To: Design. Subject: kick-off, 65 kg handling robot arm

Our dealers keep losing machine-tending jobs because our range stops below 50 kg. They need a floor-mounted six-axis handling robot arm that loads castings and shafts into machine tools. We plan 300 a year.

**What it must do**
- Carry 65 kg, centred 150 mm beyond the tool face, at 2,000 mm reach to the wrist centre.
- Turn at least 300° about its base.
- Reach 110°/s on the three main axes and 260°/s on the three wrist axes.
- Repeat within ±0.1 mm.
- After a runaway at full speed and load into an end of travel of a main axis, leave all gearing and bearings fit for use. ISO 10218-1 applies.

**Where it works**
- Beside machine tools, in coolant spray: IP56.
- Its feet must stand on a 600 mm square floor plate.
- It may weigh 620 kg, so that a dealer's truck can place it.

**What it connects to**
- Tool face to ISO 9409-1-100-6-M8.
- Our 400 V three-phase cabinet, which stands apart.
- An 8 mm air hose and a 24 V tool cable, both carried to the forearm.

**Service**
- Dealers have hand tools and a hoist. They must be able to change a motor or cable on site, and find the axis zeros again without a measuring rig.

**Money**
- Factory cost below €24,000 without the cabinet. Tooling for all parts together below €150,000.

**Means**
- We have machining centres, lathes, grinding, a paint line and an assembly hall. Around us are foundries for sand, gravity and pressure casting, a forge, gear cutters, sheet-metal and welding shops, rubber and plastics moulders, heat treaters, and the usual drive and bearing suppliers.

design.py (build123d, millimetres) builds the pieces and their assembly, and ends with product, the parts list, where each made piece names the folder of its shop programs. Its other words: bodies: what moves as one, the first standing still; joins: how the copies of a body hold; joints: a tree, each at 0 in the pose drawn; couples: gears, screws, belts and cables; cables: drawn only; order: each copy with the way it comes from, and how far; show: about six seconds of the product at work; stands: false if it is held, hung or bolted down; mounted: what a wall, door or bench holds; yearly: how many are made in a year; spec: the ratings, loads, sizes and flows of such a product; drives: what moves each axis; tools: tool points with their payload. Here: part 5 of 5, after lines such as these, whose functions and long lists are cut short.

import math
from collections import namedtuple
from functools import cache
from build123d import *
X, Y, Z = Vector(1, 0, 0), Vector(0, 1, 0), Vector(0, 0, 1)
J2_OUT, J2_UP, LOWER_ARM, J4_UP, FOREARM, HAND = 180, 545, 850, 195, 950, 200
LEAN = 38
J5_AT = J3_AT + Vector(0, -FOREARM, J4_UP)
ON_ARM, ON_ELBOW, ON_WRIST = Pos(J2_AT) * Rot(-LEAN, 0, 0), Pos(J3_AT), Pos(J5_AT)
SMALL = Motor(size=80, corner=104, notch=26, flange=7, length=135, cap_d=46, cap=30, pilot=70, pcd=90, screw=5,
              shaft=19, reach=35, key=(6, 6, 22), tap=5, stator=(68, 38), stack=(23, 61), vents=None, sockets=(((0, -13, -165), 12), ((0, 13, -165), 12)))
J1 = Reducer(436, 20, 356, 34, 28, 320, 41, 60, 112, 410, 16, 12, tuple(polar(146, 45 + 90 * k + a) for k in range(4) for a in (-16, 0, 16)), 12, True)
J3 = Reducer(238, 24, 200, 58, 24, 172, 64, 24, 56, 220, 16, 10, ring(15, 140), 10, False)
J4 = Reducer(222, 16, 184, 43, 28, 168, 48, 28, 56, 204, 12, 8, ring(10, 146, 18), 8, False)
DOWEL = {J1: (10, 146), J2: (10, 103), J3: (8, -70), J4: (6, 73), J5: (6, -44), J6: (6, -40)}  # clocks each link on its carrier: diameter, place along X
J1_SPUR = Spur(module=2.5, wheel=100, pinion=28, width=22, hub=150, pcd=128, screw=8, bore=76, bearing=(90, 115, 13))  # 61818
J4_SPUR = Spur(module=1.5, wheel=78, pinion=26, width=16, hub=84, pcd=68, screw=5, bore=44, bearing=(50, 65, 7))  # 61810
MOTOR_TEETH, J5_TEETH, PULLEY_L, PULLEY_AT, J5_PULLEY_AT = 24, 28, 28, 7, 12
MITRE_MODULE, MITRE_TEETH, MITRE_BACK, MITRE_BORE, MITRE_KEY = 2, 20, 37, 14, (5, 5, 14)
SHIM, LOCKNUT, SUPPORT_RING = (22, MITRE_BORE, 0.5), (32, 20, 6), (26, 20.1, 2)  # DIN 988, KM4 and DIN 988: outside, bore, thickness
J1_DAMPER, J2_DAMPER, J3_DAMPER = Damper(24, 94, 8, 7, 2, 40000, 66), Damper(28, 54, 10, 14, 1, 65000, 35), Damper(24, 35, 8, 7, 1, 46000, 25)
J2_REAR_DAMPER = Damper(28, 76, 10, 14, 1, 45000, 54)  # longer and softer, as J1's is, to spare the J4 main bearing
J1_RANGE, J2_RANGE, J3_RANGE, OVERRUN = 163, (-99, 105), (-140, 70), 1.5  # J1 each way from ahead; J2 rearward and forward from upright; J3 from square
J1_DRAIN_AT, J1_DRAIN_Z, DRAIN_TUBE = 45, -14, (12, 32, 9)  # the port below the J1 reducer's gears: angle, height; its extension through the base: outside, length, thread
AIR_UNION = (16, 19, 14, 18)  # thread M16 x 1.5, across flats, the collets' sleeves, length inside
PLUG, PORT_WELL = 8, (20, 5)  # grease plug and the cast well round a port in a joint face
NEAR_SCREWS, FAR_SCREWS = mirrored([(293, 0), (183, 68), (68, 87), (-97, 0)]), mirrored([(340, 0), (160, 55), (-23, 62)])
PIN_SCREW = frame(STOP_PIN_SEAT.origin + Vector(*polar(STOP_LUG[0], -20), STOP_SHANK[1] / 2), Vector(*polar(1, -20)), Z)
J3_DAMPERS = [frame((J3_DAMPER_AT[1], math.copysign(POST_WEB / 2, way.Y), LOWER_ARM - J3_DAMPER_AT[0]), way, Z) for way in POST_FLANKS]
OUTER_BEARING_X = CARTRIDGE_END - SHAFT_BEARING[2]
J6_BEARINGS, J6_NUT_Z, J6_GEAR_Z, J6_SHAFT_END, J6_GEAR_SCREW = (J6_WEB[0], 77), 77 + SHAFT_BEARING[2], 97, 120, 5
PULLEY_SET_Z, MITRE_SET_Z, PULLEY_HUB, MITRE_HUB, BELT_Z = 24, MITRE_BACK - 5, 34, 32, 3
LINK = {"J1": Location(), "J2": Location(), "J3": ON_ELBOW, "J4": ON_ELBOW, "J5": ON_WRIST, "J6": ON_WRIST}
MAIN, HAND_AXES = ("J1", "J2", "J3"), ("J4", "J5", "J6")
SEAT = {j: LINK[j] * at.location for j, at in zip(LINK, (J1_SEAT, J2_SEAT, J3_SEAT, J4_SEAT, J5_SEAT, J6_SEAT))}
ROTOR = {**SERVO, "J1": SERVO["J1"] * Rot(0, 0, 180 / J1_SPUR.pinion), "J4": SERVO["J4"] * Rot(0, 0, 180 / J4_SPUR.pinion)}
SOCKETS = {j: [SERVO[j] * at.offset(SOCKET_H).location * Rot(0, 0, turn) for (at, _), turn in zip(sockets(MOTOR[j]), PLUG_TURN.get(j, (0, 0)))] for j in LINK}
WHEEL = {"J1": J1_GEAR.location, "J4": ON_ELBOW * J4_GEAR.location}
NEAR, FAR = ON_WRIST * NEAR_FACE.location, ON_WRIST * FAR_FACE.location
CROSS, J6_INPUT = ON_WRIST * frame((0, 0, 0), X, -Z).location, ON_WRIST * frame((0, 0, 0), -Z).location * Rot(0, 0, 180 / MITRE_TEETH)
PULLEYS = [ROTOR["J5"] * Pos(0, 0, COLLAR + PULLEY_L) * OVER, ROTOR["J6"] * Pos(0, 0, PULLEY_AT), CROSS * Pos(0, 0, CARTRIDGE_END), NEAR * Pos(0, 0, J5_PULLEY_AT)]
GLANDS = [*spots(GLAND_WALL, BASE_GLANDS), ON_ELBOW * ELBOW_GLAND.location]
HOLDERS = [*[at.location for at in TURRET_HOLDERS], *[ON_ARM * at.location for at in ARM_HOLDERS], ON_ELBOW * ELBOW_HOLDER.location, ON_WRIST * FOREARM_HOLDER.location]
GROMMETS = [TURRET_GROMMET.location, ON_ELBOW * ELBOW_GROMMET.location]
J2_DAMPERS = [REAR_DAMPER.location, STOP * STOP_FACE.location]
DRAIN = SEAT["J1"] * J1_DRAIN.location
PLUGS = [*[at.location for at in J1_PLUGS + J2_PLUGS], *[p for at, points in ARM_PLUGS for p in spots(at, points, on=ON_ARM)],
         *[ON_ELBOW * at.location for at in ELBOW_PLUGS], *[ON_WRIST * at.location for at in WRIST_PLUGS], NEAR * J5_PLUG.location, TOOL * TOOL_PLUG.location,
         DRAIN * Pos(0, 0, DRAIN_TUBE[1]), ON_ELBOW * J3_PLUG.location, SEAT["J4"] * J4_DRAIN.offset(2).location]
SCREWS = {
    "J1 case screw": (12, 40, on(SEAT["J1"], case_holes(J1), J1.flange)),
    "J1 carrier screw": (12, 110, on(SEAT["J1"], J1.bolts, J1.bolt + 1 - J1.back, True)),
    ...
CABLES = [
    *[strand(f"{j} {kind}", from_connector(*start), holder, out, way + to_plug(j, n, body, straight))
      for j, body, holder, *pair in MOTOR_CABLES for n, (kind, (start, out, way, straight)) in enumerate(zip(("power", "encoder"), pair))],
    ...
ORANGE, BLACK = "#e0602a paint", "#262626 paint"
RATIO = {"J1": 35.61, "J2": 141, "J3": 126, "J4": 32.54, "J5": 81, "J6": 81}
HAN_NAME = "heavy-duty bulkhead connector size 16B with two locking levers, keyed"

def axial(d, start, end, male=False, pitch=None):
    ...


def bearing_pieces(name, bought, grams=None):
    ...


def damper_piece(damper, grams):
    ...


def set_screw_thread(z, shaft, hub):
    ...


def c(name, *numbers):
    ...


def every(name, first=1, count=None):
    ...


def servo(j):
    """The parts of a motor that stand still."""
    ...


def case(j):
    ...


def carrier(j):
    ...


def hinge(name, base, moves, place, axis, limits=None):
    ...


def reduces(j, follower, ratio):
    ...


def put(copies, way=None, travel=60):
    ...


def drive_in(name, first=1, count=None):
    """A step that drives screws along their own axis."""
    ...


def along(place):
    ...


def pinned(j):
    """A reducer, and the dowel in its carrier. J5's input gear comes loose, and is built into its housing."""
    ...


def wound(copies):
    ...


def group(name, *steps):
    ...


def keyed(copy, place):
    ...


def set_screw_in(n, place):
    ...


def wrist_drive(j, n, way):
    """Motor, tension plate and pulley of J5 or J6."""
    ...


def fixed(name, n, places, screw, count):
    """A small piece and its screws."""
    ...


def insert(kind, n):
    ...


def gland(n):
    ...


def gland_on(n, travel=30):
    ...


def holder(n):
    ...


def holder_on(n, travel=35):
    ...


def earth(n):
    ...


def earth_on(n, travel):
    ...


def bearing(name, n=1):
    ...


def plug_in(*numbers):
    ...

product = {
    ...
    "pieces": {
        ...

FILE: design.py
        **bearing_pieces("J1 gear bearing", "ball bearing 61818, 90 x 115 x 13", 280),
        **bearing_pieces("J4 gear bearing", "ball bearing 61810, 50 x 65 x 7", 52),
        **bearing_pieces("J5 support bearing", "sealed ball bearing 61816-2RS C3, 80 x 100 x 10", 150),
        **bearing_pieces("Cross bearing", "sealed ball bearing 6004-2RS, greased for life, 20 x 42 x 12", 69),
        **bearing_pieces("J5 input bearing", "sealed double-row angular-contact ball bearing 3004-2RS, 20 x 42 x 16", 90),
        **bearing_pieces("J6 input bearing", "angular-contact ball bearing 7004, 20 x 42 x 12", 68),
        "J6 locknut": {"bought": "self-locking slotted nut M20 x 1, size KM4", "finish": "steel", "grams": 19, "threads": axial(LOCKNUT[1], 0, LOCKNUT[2], pitch=1)},
        "Support ring": {"bought": "support ring DIN 988, 20 x 26 x 2", "finish": "steel", "grams": 3},
        "Mitre shim": {"bought": "shim ring 14 x 22 x 0.5, chosen in steps of 0.05", "finish": "steel", "grams": 0.9},
        "Main motor key": {"bought": "parallel key DIN 6885 A 10 x 8 x 50", "finish": "steel", "grams": 30},
        "Wrist key": {"bought": "parallel key DIN 6885 A 6 x 6 x 22", "finish": "steel", "grams": 6},
        "Mitre key": {"bought": "parallel key DIN 6885 A 5 x 5 x 14", "finish": "steel", "grams": 3},
        **{name: {"bought": f"timing pulley HTD {teeth}-5M-15, {kind}, bore 19 with keyway", "finish": "aluminium", "grams": grams, "threads": set_screw_thread(PULLEY_SET_Z, SMALL.shaft, PULLEY_HUB)}
           for name, teeth, kind, grams in (("Motor pulley", MOTOR_TEETH, "flanged", 60), ("Cross shaft pulley", MOTOR_TEETH, "plain", 55), ("J5 input pulley", J5_TEETH, "plain", 75))},
        "J5 belt": {"bought": "timing belt HTD 475-5M-15", "material": "rubber CR", "finish": "black rubber", "grams": 26},
        "J6 belt": {"bought": "timing belt HTD 650-5M-15", "material": "rubber CR", "finish": "black rubber", "grams": 35},
        "Mitre gear": {"bought": "carburised mitre gear, module 2, 20 teeth, bore 14 with keyway", "finish": "blackened steel", "grams": 120, "threads": set_screw_thread(MITRE_SET_Z, MITRE_BORE, MITRE_HUB)},
        "Harness gland": {"bought": "flanged cable gland for a 46 mm insert", "material": "PA6", "finish": "black plastic", "grams": 20},
        "Holder half": {"bought": "half of a holder for corrugated conduit NW36, with a seat for a 46 mm insert", "material": "PA6", "finish": "black plastic", "grams": 55},
        "Core plug": {"bought": "cup plug DIN 443, 45 mm", "finish": ORANGE, "grams": 30},
        "J1 damper": damper_piece(J1_DAMPER, 150),
        "J2 damper": {**damper_piece(J2_DAMPER, 150), "finish": ORANGE},
        "J2 rear damper": {**damper_piece(J2_REAR_DAMPER, 165), "finish": ORANGE},
        "J3 damper": damper_piece(J3_DAMPER, 70),
        "Drain tube": {"bought": "grease nipple extension, M8 male to M8 female, 32 long", "finish": "zinc steel", "grams": 22,
                       "threads": axial(PLUG, 0, -DRAIN_TUBE[2], True) + axial(PLUG, DRAIN_TUBE[1], DRAIN_TUBE[1] - 13)},
        "Power connector": {"bought": f"{HAN_NAME}: modules of 9 x 40 A and 12 x 10 A at 830 V, 12 x 10 A for the brakes, and PE", "finish": "grey paint", "grams": 300},
        "Signal connector": {"bought": f"{HAN_NAME}: 72 poles, 10 A 250 V", "finish": "grey paint", "grams": 260},
        "Connector gasket": {"bought": "flange gasket for a size 16B housing", "material": "rubber NBR", "finish": "black rubber", "grams": 3},
        "Tool socket": {"bought": "panel socket M12, 8 poles, 2 A, with M16 x 1.5 thread and sealing ring, IP67", "finish": "chrome", "grams": 14, "threads": axial(16, 0, -10, True)},
        "Air union": {"bought": "through-wall push-in union M16 x 1.5 with sealing ring, for 8 mm hose at both ends", "finish": "brass", "grams": 28, "threads": axial(AIR_UNION[0], 0, 4 - AIR_UNION[3], True)},
        "Earth washer": {"bought": "serrated contact washer M6", "finish": "zinc steel", "grams": 0.4},
        "Earth lug": {"bought": "flag ring terminal M6, 6 mm2", "finish": "copper", "grams": 3},
        "Board spacer": {"bought": "spacer 6 x 3.2 x 8", "material": "PA6", "finish": "white plastic", "grams": 0.2},
        "Battery pack": {"bought": "encoder backup unit 3.6 V 17 Ah: lithium pack in an ABS case, with fuse and plug lead", "material": "ABS", "finish": "blue plastic", "grams": 110},
        **{f"{name} dowel": {"bought": f"ISO2338 {DOWEL[reducer][0]}x{2 * DOWEL[reducer][0]}"} for name, reducer in (("Main", J1), ("Elbow", J3), ("Wrist", J4))},
        "Grease plug": {"bought": f"ISO4026 M{PLUG}x10"},
        **{name: {"bought": "ISO4026 M6x10"} for name in ("Stop pin screw", "Shoe screw")},
        "Forearm washer": {"bought": "hardened thick washer DIN 7349, 8.4 x 21 x 4", "finish": ORANGE, "grams": 9},
        "Set screw": {"bought": "ISO4026 M4x8"},
        "Tension washer": {"bought": "ISO7089 M5"},
        **{name: {"bought": f"ISO4762 M{d}x{length}", "finish": ORANGE if name[:2] in ("J2", "J3") or name in ("J4 case screw", "J4 carrier screw", "Stop screw") else "blackened steel"}
           for name, (d, length, _) in SCREWS.items()},
    },
    "bodies": {
        "base": c("Base"),
        "turret": [*c("Turret"), *c("Stop pin"), *c("Stop pin screw"), *c("J2 rear damper"), *c("J2 damper"), *c("Stop block"), *every("Stop screw"), *c("Grommet plate"), *every("Grommet screw", 1, 3), *holder(1), *holder(2), *c("Grease plug", 1, 2, 3, 4),
                   *carrier("J1"), *c("J1 carrier O-ring"), *every("J1 carrier screw"), *c("J1 cable sleeve"), *c("J1 sleeve O-ring", 1, 2), *every("J1 sleeve screw"),
                   *c("J1 gear bearing outer"), *servo("J1"), *servo("J2"), *c("Main motor plug", 1, 2), *c("Main encoder plug", 1, 2), *c("Main motor O-ring", 1, 2), *every("Main motor screw", 1, 8),
                   *case("J2"), *c("J2 case O-ring"), *every("J2 case screw")],
        "lower arm": [*c("Lower arm"), *c("Core plug", 1, 2), *c("J3 damper", 1, 2), *holder(3), *holder(4), *earth(2), *c("Grease plug", 5, 6, 7, 8),
                      *carrier("J2"), *c("J2 carrier O-ring"), *every("J2 carrier screw"), *carrier("J3"), *c("J3 carrier O-ring"), *every("J3 carrier screw")],
        "elbow": [*c("Elbow housing"), *c("Grommet plate", 2), *every("Grommet screw", 4, 3), *gland(3), *holder(5), *c("Grease plug", 9, 10, 17, 18),
                  *case("J3"), *c("J3 case O-ring"), *every("J3 case screw"), *servo("J3"), *c("Main motor plug", 3), *c("Main encoder plug", 3), *c("Main motor O-ring", 3), *every("Main motor screw", 9, 4),
                  *case("J4"), *c("J4 case O-ring"), *every("J4 case screw"), *c("J4 gear bearing outer"), *c("J4 lip seal"), *servo("J4"), *c("Wrist motor plug", 1, 2),
                  *c("J4 motor O-ring"), *every("J4 motor screw")],
        "forearm": [*c("Forearm"), *c("Air union", 2), *c("Tool socket"), *holder(6), *c("Clamp cover"), *c("Clamp cover gasket"), *every("Clamp cover screw"),
                    *every("Forearm washer", 1, len(J4.bolts)), *carrier("J4"), *c("J4 carrier O-ring"), *every("J4 carrier screw"), *c("J4 cable sleeve"), *c("J4 sleeve O-ring"), *every("J4 sleeve screw"),
                    *servo("J5"), *servo("J6"), *c("Wrist motor plug", 3, 4, 5, 6), *every("Wrist motor screw"), *c("Tension plate", 1, 2), *every("Tension screw"), *every("Tension washer", 1, 8),
                    *case("J5"), *c("J5 case O-ring", 1, 2), *every("J5 case screw"), *c("J5 support bearing outer"), *c("J5 support seal"), *c("J5 belt"), *c("J6 belt"),
                    *c("J5 input housing"), *c("J5 input bearing outer"), *c("Bearing retainer"), *every("Retainer screw"), *c("Shaft seal"), *c("Grease plug", 14),
                    *c("J5 cover gasket"), *c("J6 cover gasket"), *c("J5 cover"), *c("J6 cover"), *every("Cover screw")],
        "wrist": [*c("Wrist body"), *c("Grease plug", 11, 12, 13), *carrier("J5"), *c("J5 carrier O-ring"), *every("J5 carrier screw"), *c("Bearing cartridge"), *c("Cartridge O-ring"), *every("Cartridge screw"),
                  *c("J5 support bearing inner"), *c("Cross bearing outer", 1, 2), *c("Shaft seal", 2),
                  *c("J6 input housing"), *every("J6 housing screw"), *c("J6 input bearing outer", 1, 2), *case("J6"), *c("J6 case O-ring"), *every("J6 case screw")],
        "flange": [*c("Tool flange"), *carrier("J6"), *c("J6 carrier O-ring"), *every("Flange screw"), *c("Grease plug", 15)],
        "J1 centre gear": [*c("J1 centre gear"), *c("J1 reducer input"), *every("J1 gear screw"), *c("J1 gear bearing inner")],
        "J1 rotor": [*c("Main motor rotor"), *c("Main motor key"), *c("J1 pinion"), *c("J1 pinion washer"), *c("J1 pinion screw")],
        "J2 rotor": [*c("Main motor rotor", 2), *c("Main motor key", 2), *c("J2 reducer input"), *c("Input gear screw")],
        "J3 rotor": [*c("Main motor rotor", 3), *c("Main motor key", 3), *c("J3 reducer input"), *c("Input gear screw", 2)],
        "J4 centre gear": [*c("J4 centre gear"), *c("J4 reducer input"), *every("J4 gear screw"), *c("J4 gear bearing inner")],
        "J4 rotor": [*c("Wrist motor rotor"), *c("Wrist key"), *c("J4 pinion"), *c("J4 pinion washer"), *c("J4 pinion screw")],
        "J5 input": [*c("J5 reducer input"), *c("J5 input bearing inner"), *c("Support ring"), *c("Wrist key", 5), *c("J5 input pulley"), *c("Set screw", 4)],
        "J5 rotor": [*c("Wrist motor rotor", 2), *c("Wrist key", 2), *c("Motor pulley"), *c("Set screw")],
        "J6 input": [*c("J6 input shaft"), *c("J6 reducer input"), *c("J6 gear screw"), *c("J6 input bearing inner", 1, 2), *c("Bearing spacer", 2), *c("J6 locknut"),
                     *c("Mitre gear", 2), *c("Mitre shim", 2), *c("Mitre key", 2, 3), *c("Set screw", 6)],
        "cross shaft": [*c("Cross shaft"), *c("Cross bearing inner", 1, 2), *c("Bearing spacer"), *c("Mitre gear"), *c("Mitre shim"), *c("Mitre key"), *c("Set screw", 3, 5), *c("Wrist key", 4), *c("Cross shaft pulley")],
        "J6 rotor": [*c("Wrist motor rotor", 3), *c("Wrist key", 3), *c("Motor pulley", 2), *c("Set screw", 2)],
    },
    "joins": [[f"{a}-{m}", f"{b}-{n}", "press"] for a, m, b, n in [
        ("J1 gear bearing inner", 1, "J1 centre gear", 1), ("J4 gear bearing inner", 1, "J4 centre gear", 1),
        ("J5 input bearing inner", 1, "J5 reducer input", 1), ("J5 support bearing inner", 1, "Bearing cartridge", 1),
        *[(name, n, seat, 1) for name, seat in (("Cross bearing inner", "Cross shaft"), ("J6 input bearing outer", "J6 input housing"), ("Core plug", "Lower arm")) for n in (1, 2)],
        ("J4 lip seal", 1, "Elbow housing", 1), ("J5 support seal", 1, "Forearm", 1), ("Shaft seal", 1, "J5 input housing", 1), ("Shaft seal", 2, "Bearing cartridge", 1)]]
    + [[*carrier(j)[::-1], "press"] for j in LINK]
    + [[*insert("gland", n + 1), f"Harness gland-{n + 1}", "press"] for n in range(len(GLANDS))] + [[*insert("holder", n + 1), f"Holder half-{2 * n + 1}", "clamp"] for n in range(len(HOLDERS))],
    # The ranges are the controller's, and its safety unit watches them (ISO 10218-1, 5.12.3); beyond both ends of J1, J2 and J3 lie the end stops.
    "joints": [
        hinge("J1", "base", "turret", SEAT["J1"], Z, [-J1_RANGE, J1_RANGE]),
        hinge("J2", "turret", "lower arm", SEAT["J2"], X, [LEAN + end for end in J2_RANGE]),
        hinge("J3", "lower arm", "elbow", SEAT["J3"], X, [end - LEAN for end in J3_RANGE]),
        hinge("J4", "elbow", "forearm", SEAT["J4"], Y, [-190, 190]),
        hinge("J5", "forearm", "wrist", SEAT["J5"], X, [-210, 30]),
        hinge("J6", "wrist", "flange", SEAT["J6"], Z, [-360, 360]),
        hinge("J1 centre gear", "turret", "J1 centre gear", WHEEL["J1"], Z),
        hinge("J1 rotor", "turret", "J1 rotor", ROTOR["J1"], Z),
        hinge("J2 rotor", "turret", "J2 rotor", ROTOR["J2"], X),
        hinge("J3 rotor", "elbow", "J3 rotor", ROTOR["J3"], X),
        hinge("J4 centre gear", "elbow", "J4 centre gear", WHEEL["J4"], Y),
        hinge("J4 rotor", "elbow", "J4 rotor", ROTOR["J4"], Y),
        hinge("J5 input", "forearm", "J5 input", SEAT["J5"], X),
        hinge("J5 rotor", "forearm", "J5 rotor", ROTOR["J5"], X),
        hinge("J6 input", "wrist", "J6 input", J6_INPUT * Pos(0, 0, J6_BEARINGS[1]), Z),
        hinge("cross shaft", "wrist", "cross shaft", CROSS * Pos(0, 0, OUTER_BEARING_X), X),
        hinge("J6 rotor", "forearm", "J6 rotor", ROTOR["J6"], X),
    ],
    "couples": [
        reduces("J1", "J1 centre gear", RATIO["J1"] - 1),  # the motor rides on the carrier, which takes one turn off the ratio
        reduces("J2", "J2 rotor", RATIO["J2"]), reduces("J3", "J3 rotor", -RATIO["J3"]),
        reduces("J4", "J4 centre gear", RATIO["J4"]), reduces("J5", "J5 input", RATIO["J5"]), reduces("J6", "J6 input", RATIO["J6"]),
        {"follows": "J1 rotor", "drive": "J1 centre gear", "ratio": -J1_SPUR.wheel / J1_SPUR.pinion, "between": c("J1 pinion") + c("J1 centre gear")},
        {"follows": "J4 rotor", "drive": "J4 centre gear", "ratio": -J4_SPUR.wheel / J4_SPUR.pinion, "between": c("J4 pinion") + c("J4 centre gear")},
        {"follows": "J5 rotor", "drive": "J5 input", "between": c("Motor pulley") + c("J5 input pulley"), "belt": "J5 belt-1"},
        {"follows": "cross shaft", "drive": "J6 input", "ratio": 1, "between": c("Mitre gear", 1, 2)},
        {"follows": "J6 rotor", "drive": "cross shaft", "between": c("Motor pulley", 2) + c("Cross shaft pulley"), "belt": "J6 belt-1"},  # it also turns once for each turn of J5
    ],
    # Motor torque x ratio x 0.8, or the reducer's rating where that is less. The speeds are those at the motors' peak rpm.
    # The J4 main bearing allows 1764 Nm, of which the arm's and the load's weight take up to 1035, with 65 kg centred 150 mm beyond the flange. The controller works out
    # that moment from the motion of all axes together, and slows a move that would pass 1700 Nm. With that load, stretched out and all three at once, it allows
    # 2 rad/s2 on J1, 1.5 on J2 and 2 on J3, which gives 1675 Nm.
    "drives": [
        {"joint": "J1", "by": c("Main motor stator") + c("Main motor rotor"), "rated": 2760, "peak": 6900, "speed": 140, "brake": True},
        {"joint": "J2", "by": c("Main motor stator", 2) + c("Main motor rotor", 2), "rated": 3130, "peak": 7800, "speed": 125, "brake": True},
        {"joint": "J3", "by": c("Main motor stator", 3) + c("Main motor rotor", 3), "rated": 1600, "peak": 4000, "speed": 140, "brake": True},
        {"joint": "J4", "by": c("Wrist motor stator") + c("Wrist motor rotor"), "rated": 245, "peak": 740, "speed": 300, "brake": True},
        {"joint": "J5", "by": c("Wrist motor stator", 2) + c("Wrist motor rotor", 2), "rated": 240, "peak": 715, "speed": 300, "brake": True},
        {"joint": "J6", "by": c("Wrist motor stator", 3) + c("Wrist motor rotor", 3), "rated": 165, "peak": 410, "speed": 370, "brake": True, "with": "J5"},
    ],
    "tools": [{"on": "Tool flange-1", "at": J5_AT - Z * HAND, "payload_kg": 65}],
    "cables": CABLES,
    "order": [
        group("battery hatch", put(c("Hatch")), put(c("Battery pack"), -Y), put(c("Battery strap"), -Y), drive_in("Strap screw")),
        group("board hatch", put(c("Hatch", 2)), put(every("Board spacer", 1, 4), -Y), put(c("Battery board"), -Y), drive_in("Board screw")),
        group("J1 sleeve", put(c("J1 cable sleeve")), put(c("J1 sleeve O-ring"), Z, 180), put(c("J1 sleeve O-ring", 2), Z, 20)),
        group("J1 reducer", *pinned("J1"), put(c("J1 carrier O-ring"), Z), put(c("J1 centre gear"), Z), drive_in("J1 gear screw"),
              put(c("J1 gear bearing inner") + c("J1 gear bearing outer"), Z), put(["@J1 sleeve"], -Z, 180), drive_in("J1 sleeve screw")),
        group("turret", put(c("Turret")), put(c("Stop pin"), -Z, 30), put(c("Stop pin screw"), PIN_SCREW.z_dir, 15), put(c("J2 rear damper"), Z, 20)),
        group("J1 stop", put(c("J1 damper")), put(c("Stop shoe"), -X, 15), put(c("Stop shoe", 2), X, 15)),
        group("pedestal", put(c("Base")), put(["@J1 stop"], Z, 40), put(c("Shoe screw", 1, 2), Y, 15), put(["@J1 reducer"], Z, 100), drive_in("J1 case screw"), put(c("Drain tube"), along(DRAIN), 45),
              put(["@turret"], Z, 140), drive_in("J1 carrier screw")),
        put(["@pedestal"]),
        group("J1 motor", put(servo("J1") + c("Main motor rotor")), put(c("Main motor O-ring"), -Z, 80), keyed(("Main motor key", 1), ROTOR["J1"]), put(c("J1 pinion"), -Z, 80),
              put(c("J1 pinion washer"), -Z, 30), drive_in("J1 pinion screw")),
        put(["@J1 motor"], Z, 120), drive_in("Main motor screw", 1, 4),
        group("J2 reducer", *pinned("J2"), put(c("J2 case O-ring"), X), put(c("J2 carrier O-ring"), -X)),
        put(["@J2 reducer"], -X, 140), drive_in("J2 case screw"), put(c("Stop block"), -X, 70), drive_in("Stop screw"), put(c("J2 damper"), along(J2_DAMPERS[1]), 20),
        group("J2 motor", put(servo("J2") + c("Main motor rotor", 2)), put(c("Main motor O-ring", 2), -X, 80), keyed(("Main motor key", 2), ROTOR["J2"])),
        put(["@J2 motor"], X, 180), drive_in("Main motor screw", 5, 4), drive_in("Input gear screw", 1, 1),
        group("lower arm", put(c("Lower arm")), put(c("Core plug", 1, 2), X, 20), *[put(c("J3 damper", n), along(ON_ARM * at.location), 15) for n, at in enumerate(J3_DAMPERS, 1)]),
        put(["@lower arm"], -X, 80), drive_in("J2 carrier screw"),
        group("J3 reducer", *pinned("J3"), put(c("J3 case O-ring"), X), put(c("J3 carrier O-ring"), -X)),
        group("J3 motor", put(servo("J3") + c("Main motor rotor", 3)), put(c("Main motor O-ring", 3), -X, 80), keyed(("Main motor key", 3), ROTOR["J3"])),
        group("J4 reducer", *pinned("J4"), put(c("J4 case O-ring"), Y), put(c("J4 carrier O-ring"), -Y), put(c("J4 centre gear"), Y), drive_in("J4 gear screw"),
              put(c("J4 gear bearing inner") + c("J4 gear bearing outer"), Y)),
        group("J4 sleeve", put(c("J4 cable sleeve")), put(c("J4 sleeve O-ring"), Y, 120)),
        group("J4 motor", put(servo("J4") + c("Wrist motor rotor")), put(c("J4 motor O-ring"), -Y), keyed(("Wrist key", 1), ROTOR["J4"]), put(c("J4 pinion"), -Y, 40),
              put(c("J4 pinion washer"), -Y, 20), drive_in("J4 pinion screw")),
        group("elbow", put(c("Elbow housing")), put(["@J3 reducer"], -X, 120), drive_in("J3 case screw"), put(["@J3 motor"], X, 180), drive_in("Main motor screw", 9, 4), drive_in("Input gear screw", 2, 1),
              put(c("J4 lip seal"), -Y, 90), put(["@J4 reducer"], -Y, 80), drive_in("J4 case screw"), put(["@J4 sleeve"], -Y, 120), drive_in("J4 sleeve screw"),
              put(["@J4 motor"], Y, 120), drive_in("J4 motor screw"), *fixed("Grommet plate", 2, GROMMETS, "Grommet screw", 3)),
        put(["@elbow"], X, 80), drive_in("J3 carrier screw"),
        group("J6 input", put(c("J6 input housing")), put(bearing("J6 input bearing"), Z, 20), put(c("Bearing spacer", 2), -Z, 35), put(bearing("J6 input bearing", 2), -Z, 20),
              put(c("J6 input shaft"), Z, 80), put(c("J6 locknut"), -Z, 35),
              put(c("Mitre shim", 2), Z, 30), keyed(("Mitre key", 2), J6_INPUT), put(c("Mitre gear", 2), Z, 30), set_screw_in(6, J6_INPUT), keyed(("Mitre key", 3), J6_INPUT)),
        group("J6 reducer", *pinned("J6"), put(c("J6 case O-ring"), Z, 130), put(c("J6 carrier O-ring"), -Z, 20)),
        group("wrist", put(c("Wrist body")), put(["@J6 input"], -Z, 130), drive_in("J6 housing screw"), put(["@J6 reducer"], -Z, 60), drive_in("J6 case screw"), drive_in("J6 gear screw"),
              put(c("Tool flange"), -Z, 30), drive_in("Flange screw")),
        # Each bearing is pressed on by its tight ring alone, with the shaft standing on its other end; the other ring slides into its seat
        group("cross shaft", put(c("Cross shaft")), put(bearing("Cross bearing"), X, 80), put(c("Bearing spacer"), X, 70)),
        group("cartridge", put(c("Bearing cartridge")), put(c("Cartridge O-ring"), -X, 20), put(["@cross shaft"], -X, 90), put(bearing("Cross bearing", 2), X, 45),
              put(c("Shaft seal", 2), -X, 40), put(c("Mitre shim"), -X, 30), keyed(("Mitre key", 1), CROSS), put(c("Mitre gear"), -X, 30), set_screw_in(5, CROSS),
              put(c("J5 support bearing inner") + c("J5 support bearing outer"), -X, 90)),
        group("J5 reducer", *pinned("J5"), put(c("J5 case O-ring"), X, 40), put(c("J5 case O-ring", 2), -X, 70), put(c("J5 carrier O-ring"), X, 20)),
        group("J5 input", put(c("J5 input housing")), put(c("Shaft seal"), X, 30), put(c("J5 reducer input"), X, 80), put(bearing("J5 input bearing"), -X, 50),
              put(c("Support ring"), -X, 35), keyed(("Wrist key", 5), NEAR), put(c("Bearing retainer"), -X, 35), drive_in("Retainer screw")),
        wrist_drive("J5", 1, -X), wrist_drive("J6", 2, X),
        group("forearm", put(c("Forearm")), put(c("J5 support seal"), X, 45), put(["@wrist"], -Z, 200), put(["@J5 reducer"], -X, 80), drive_in("J5 carrier screw"),
              put(["@J5 input"], -X, 120), drive_in("J5 case screw"),
              put(["@cartridge"], X, 90), drive_in("Cartridge screw"),
              keyed(("Wrist key", 4), CROSS), put(c("Cross shaft pulley"), X, 40), set_screw_in(3, PULLEYS[2]), put(c("J5 input pulley"), -X, 40), set_screw_in(4, PULLEYS[3]),
              put(["@J5 drive"], -X, 200), put(every("Tension washer", 1, 4), -X, 10), drive_in("Tension screw", 1, 4),
              wound(c("J5 belt")), put(c("Air union", 2) + c("Tool socket"), Z, 20)),
        put(["@forearm"], -Y, 60),
        *[{"put": c(name, n + 1), "path": [-Y * 90, Vector(u, 0, -v)]} for n, (u, v) in enumerate(J4.bolts) for name in ("Forearm washer", "J4 carrier screw")],
        *fixed("Grommet plate", 1, GROMMETS, "Grommet screw", 3),
        # The harness is laid now
        *holder_on(6, 100), put(c("Clamp cover gasket"), X, 20), put(c("Clamp cover"), X, 20), drive_in("Clamp cover screw"), put(c("Wrist motor plug", 3, 4), X, 70),
        put(["@J6 drive"], X, 200), put(every("Tension washer", 5, 4), X, 10), drive_in("Tension screw", 5, 4), put(c("Wrist motor plug", 5, 6), -X, 70), wound(c("J6 belt")),
        *gland_on(3), *earth_on(2, 30), *[step for n in (5, 4, 3, 1, 2) for step in holder_on(n)],
        *[put(c("Main motor plug", n) + c("Main encoder plug", n), along(SOCKETS[j][0]), 20) for n, j in enumerate(MAIN, 1)], put(c("Wrist motor plug", 1, 2), Y, 20),
        *gland_on(1, 110), *gland_on(2, 110), *earth_on(1, 110),
        put(c("Box gasket"), Y), put(c("Connector box"), Y), drive_in("Box screw"), put(c("Air union"), X, 20),
        put(c("Connector gasket", 1, 2), Y), put(c("Power connector") + c("Signal connector"), Y), drive_in("Connector screw"),
        put(c("Hatch gasket", 1, 2), Y), put(["@battery hatch"], Y), put(["@board hatch"], Y), drive_in("Hatch screw"), *plug_in(*range(1, len(PLUGS) + 1)),
        put(c("J5 cover gasket"), -X), put(c("J5 cover"), -X), drive_in("Cover screw", 1, len(NEAR_SCREWS)),
        put(c("J6 cover gasket"), X), put(c("J6 cover"), X), drive_in("Cover screw", len(NEAR_SCREWS) + 1, len(FAR_SCREWS)),
    ],
    "show": [
        {"move": {"J1": -50, "J2": 70, "J3": -20, "J5": -50}, "seconds": 1.3},
        {"move": {"J2": 88, "J3": -22, "J5": -66, "J6": 90}, "seconds": 0.7},
        {"move": {"J2": 45, "J3": -35, "J5": -10}, "seconds": 0.8},
        {"move": {"J1": 70, "J2": 60, "J3": -50, "J4": 90, "J5": -140, "J6": -120}, "seconds": 1.6},
        {"move": {"J2": 85, "J3": -55, "J4": 0, "J5": -30}, "seconds": 0.9},
        {"move": {"J1": 0, "J2": 0, "J3": 0, "J4": 0, "J5": 0, "J6": 0}, "seconds": 1.3},
    ],
    "stands": False,
    "mounted": c("Base"),
    "spec": {"grams": 550000, "volts": 400, "ip": 56, "mates": [["Tool flange-1", "PCD 100"]]},
}
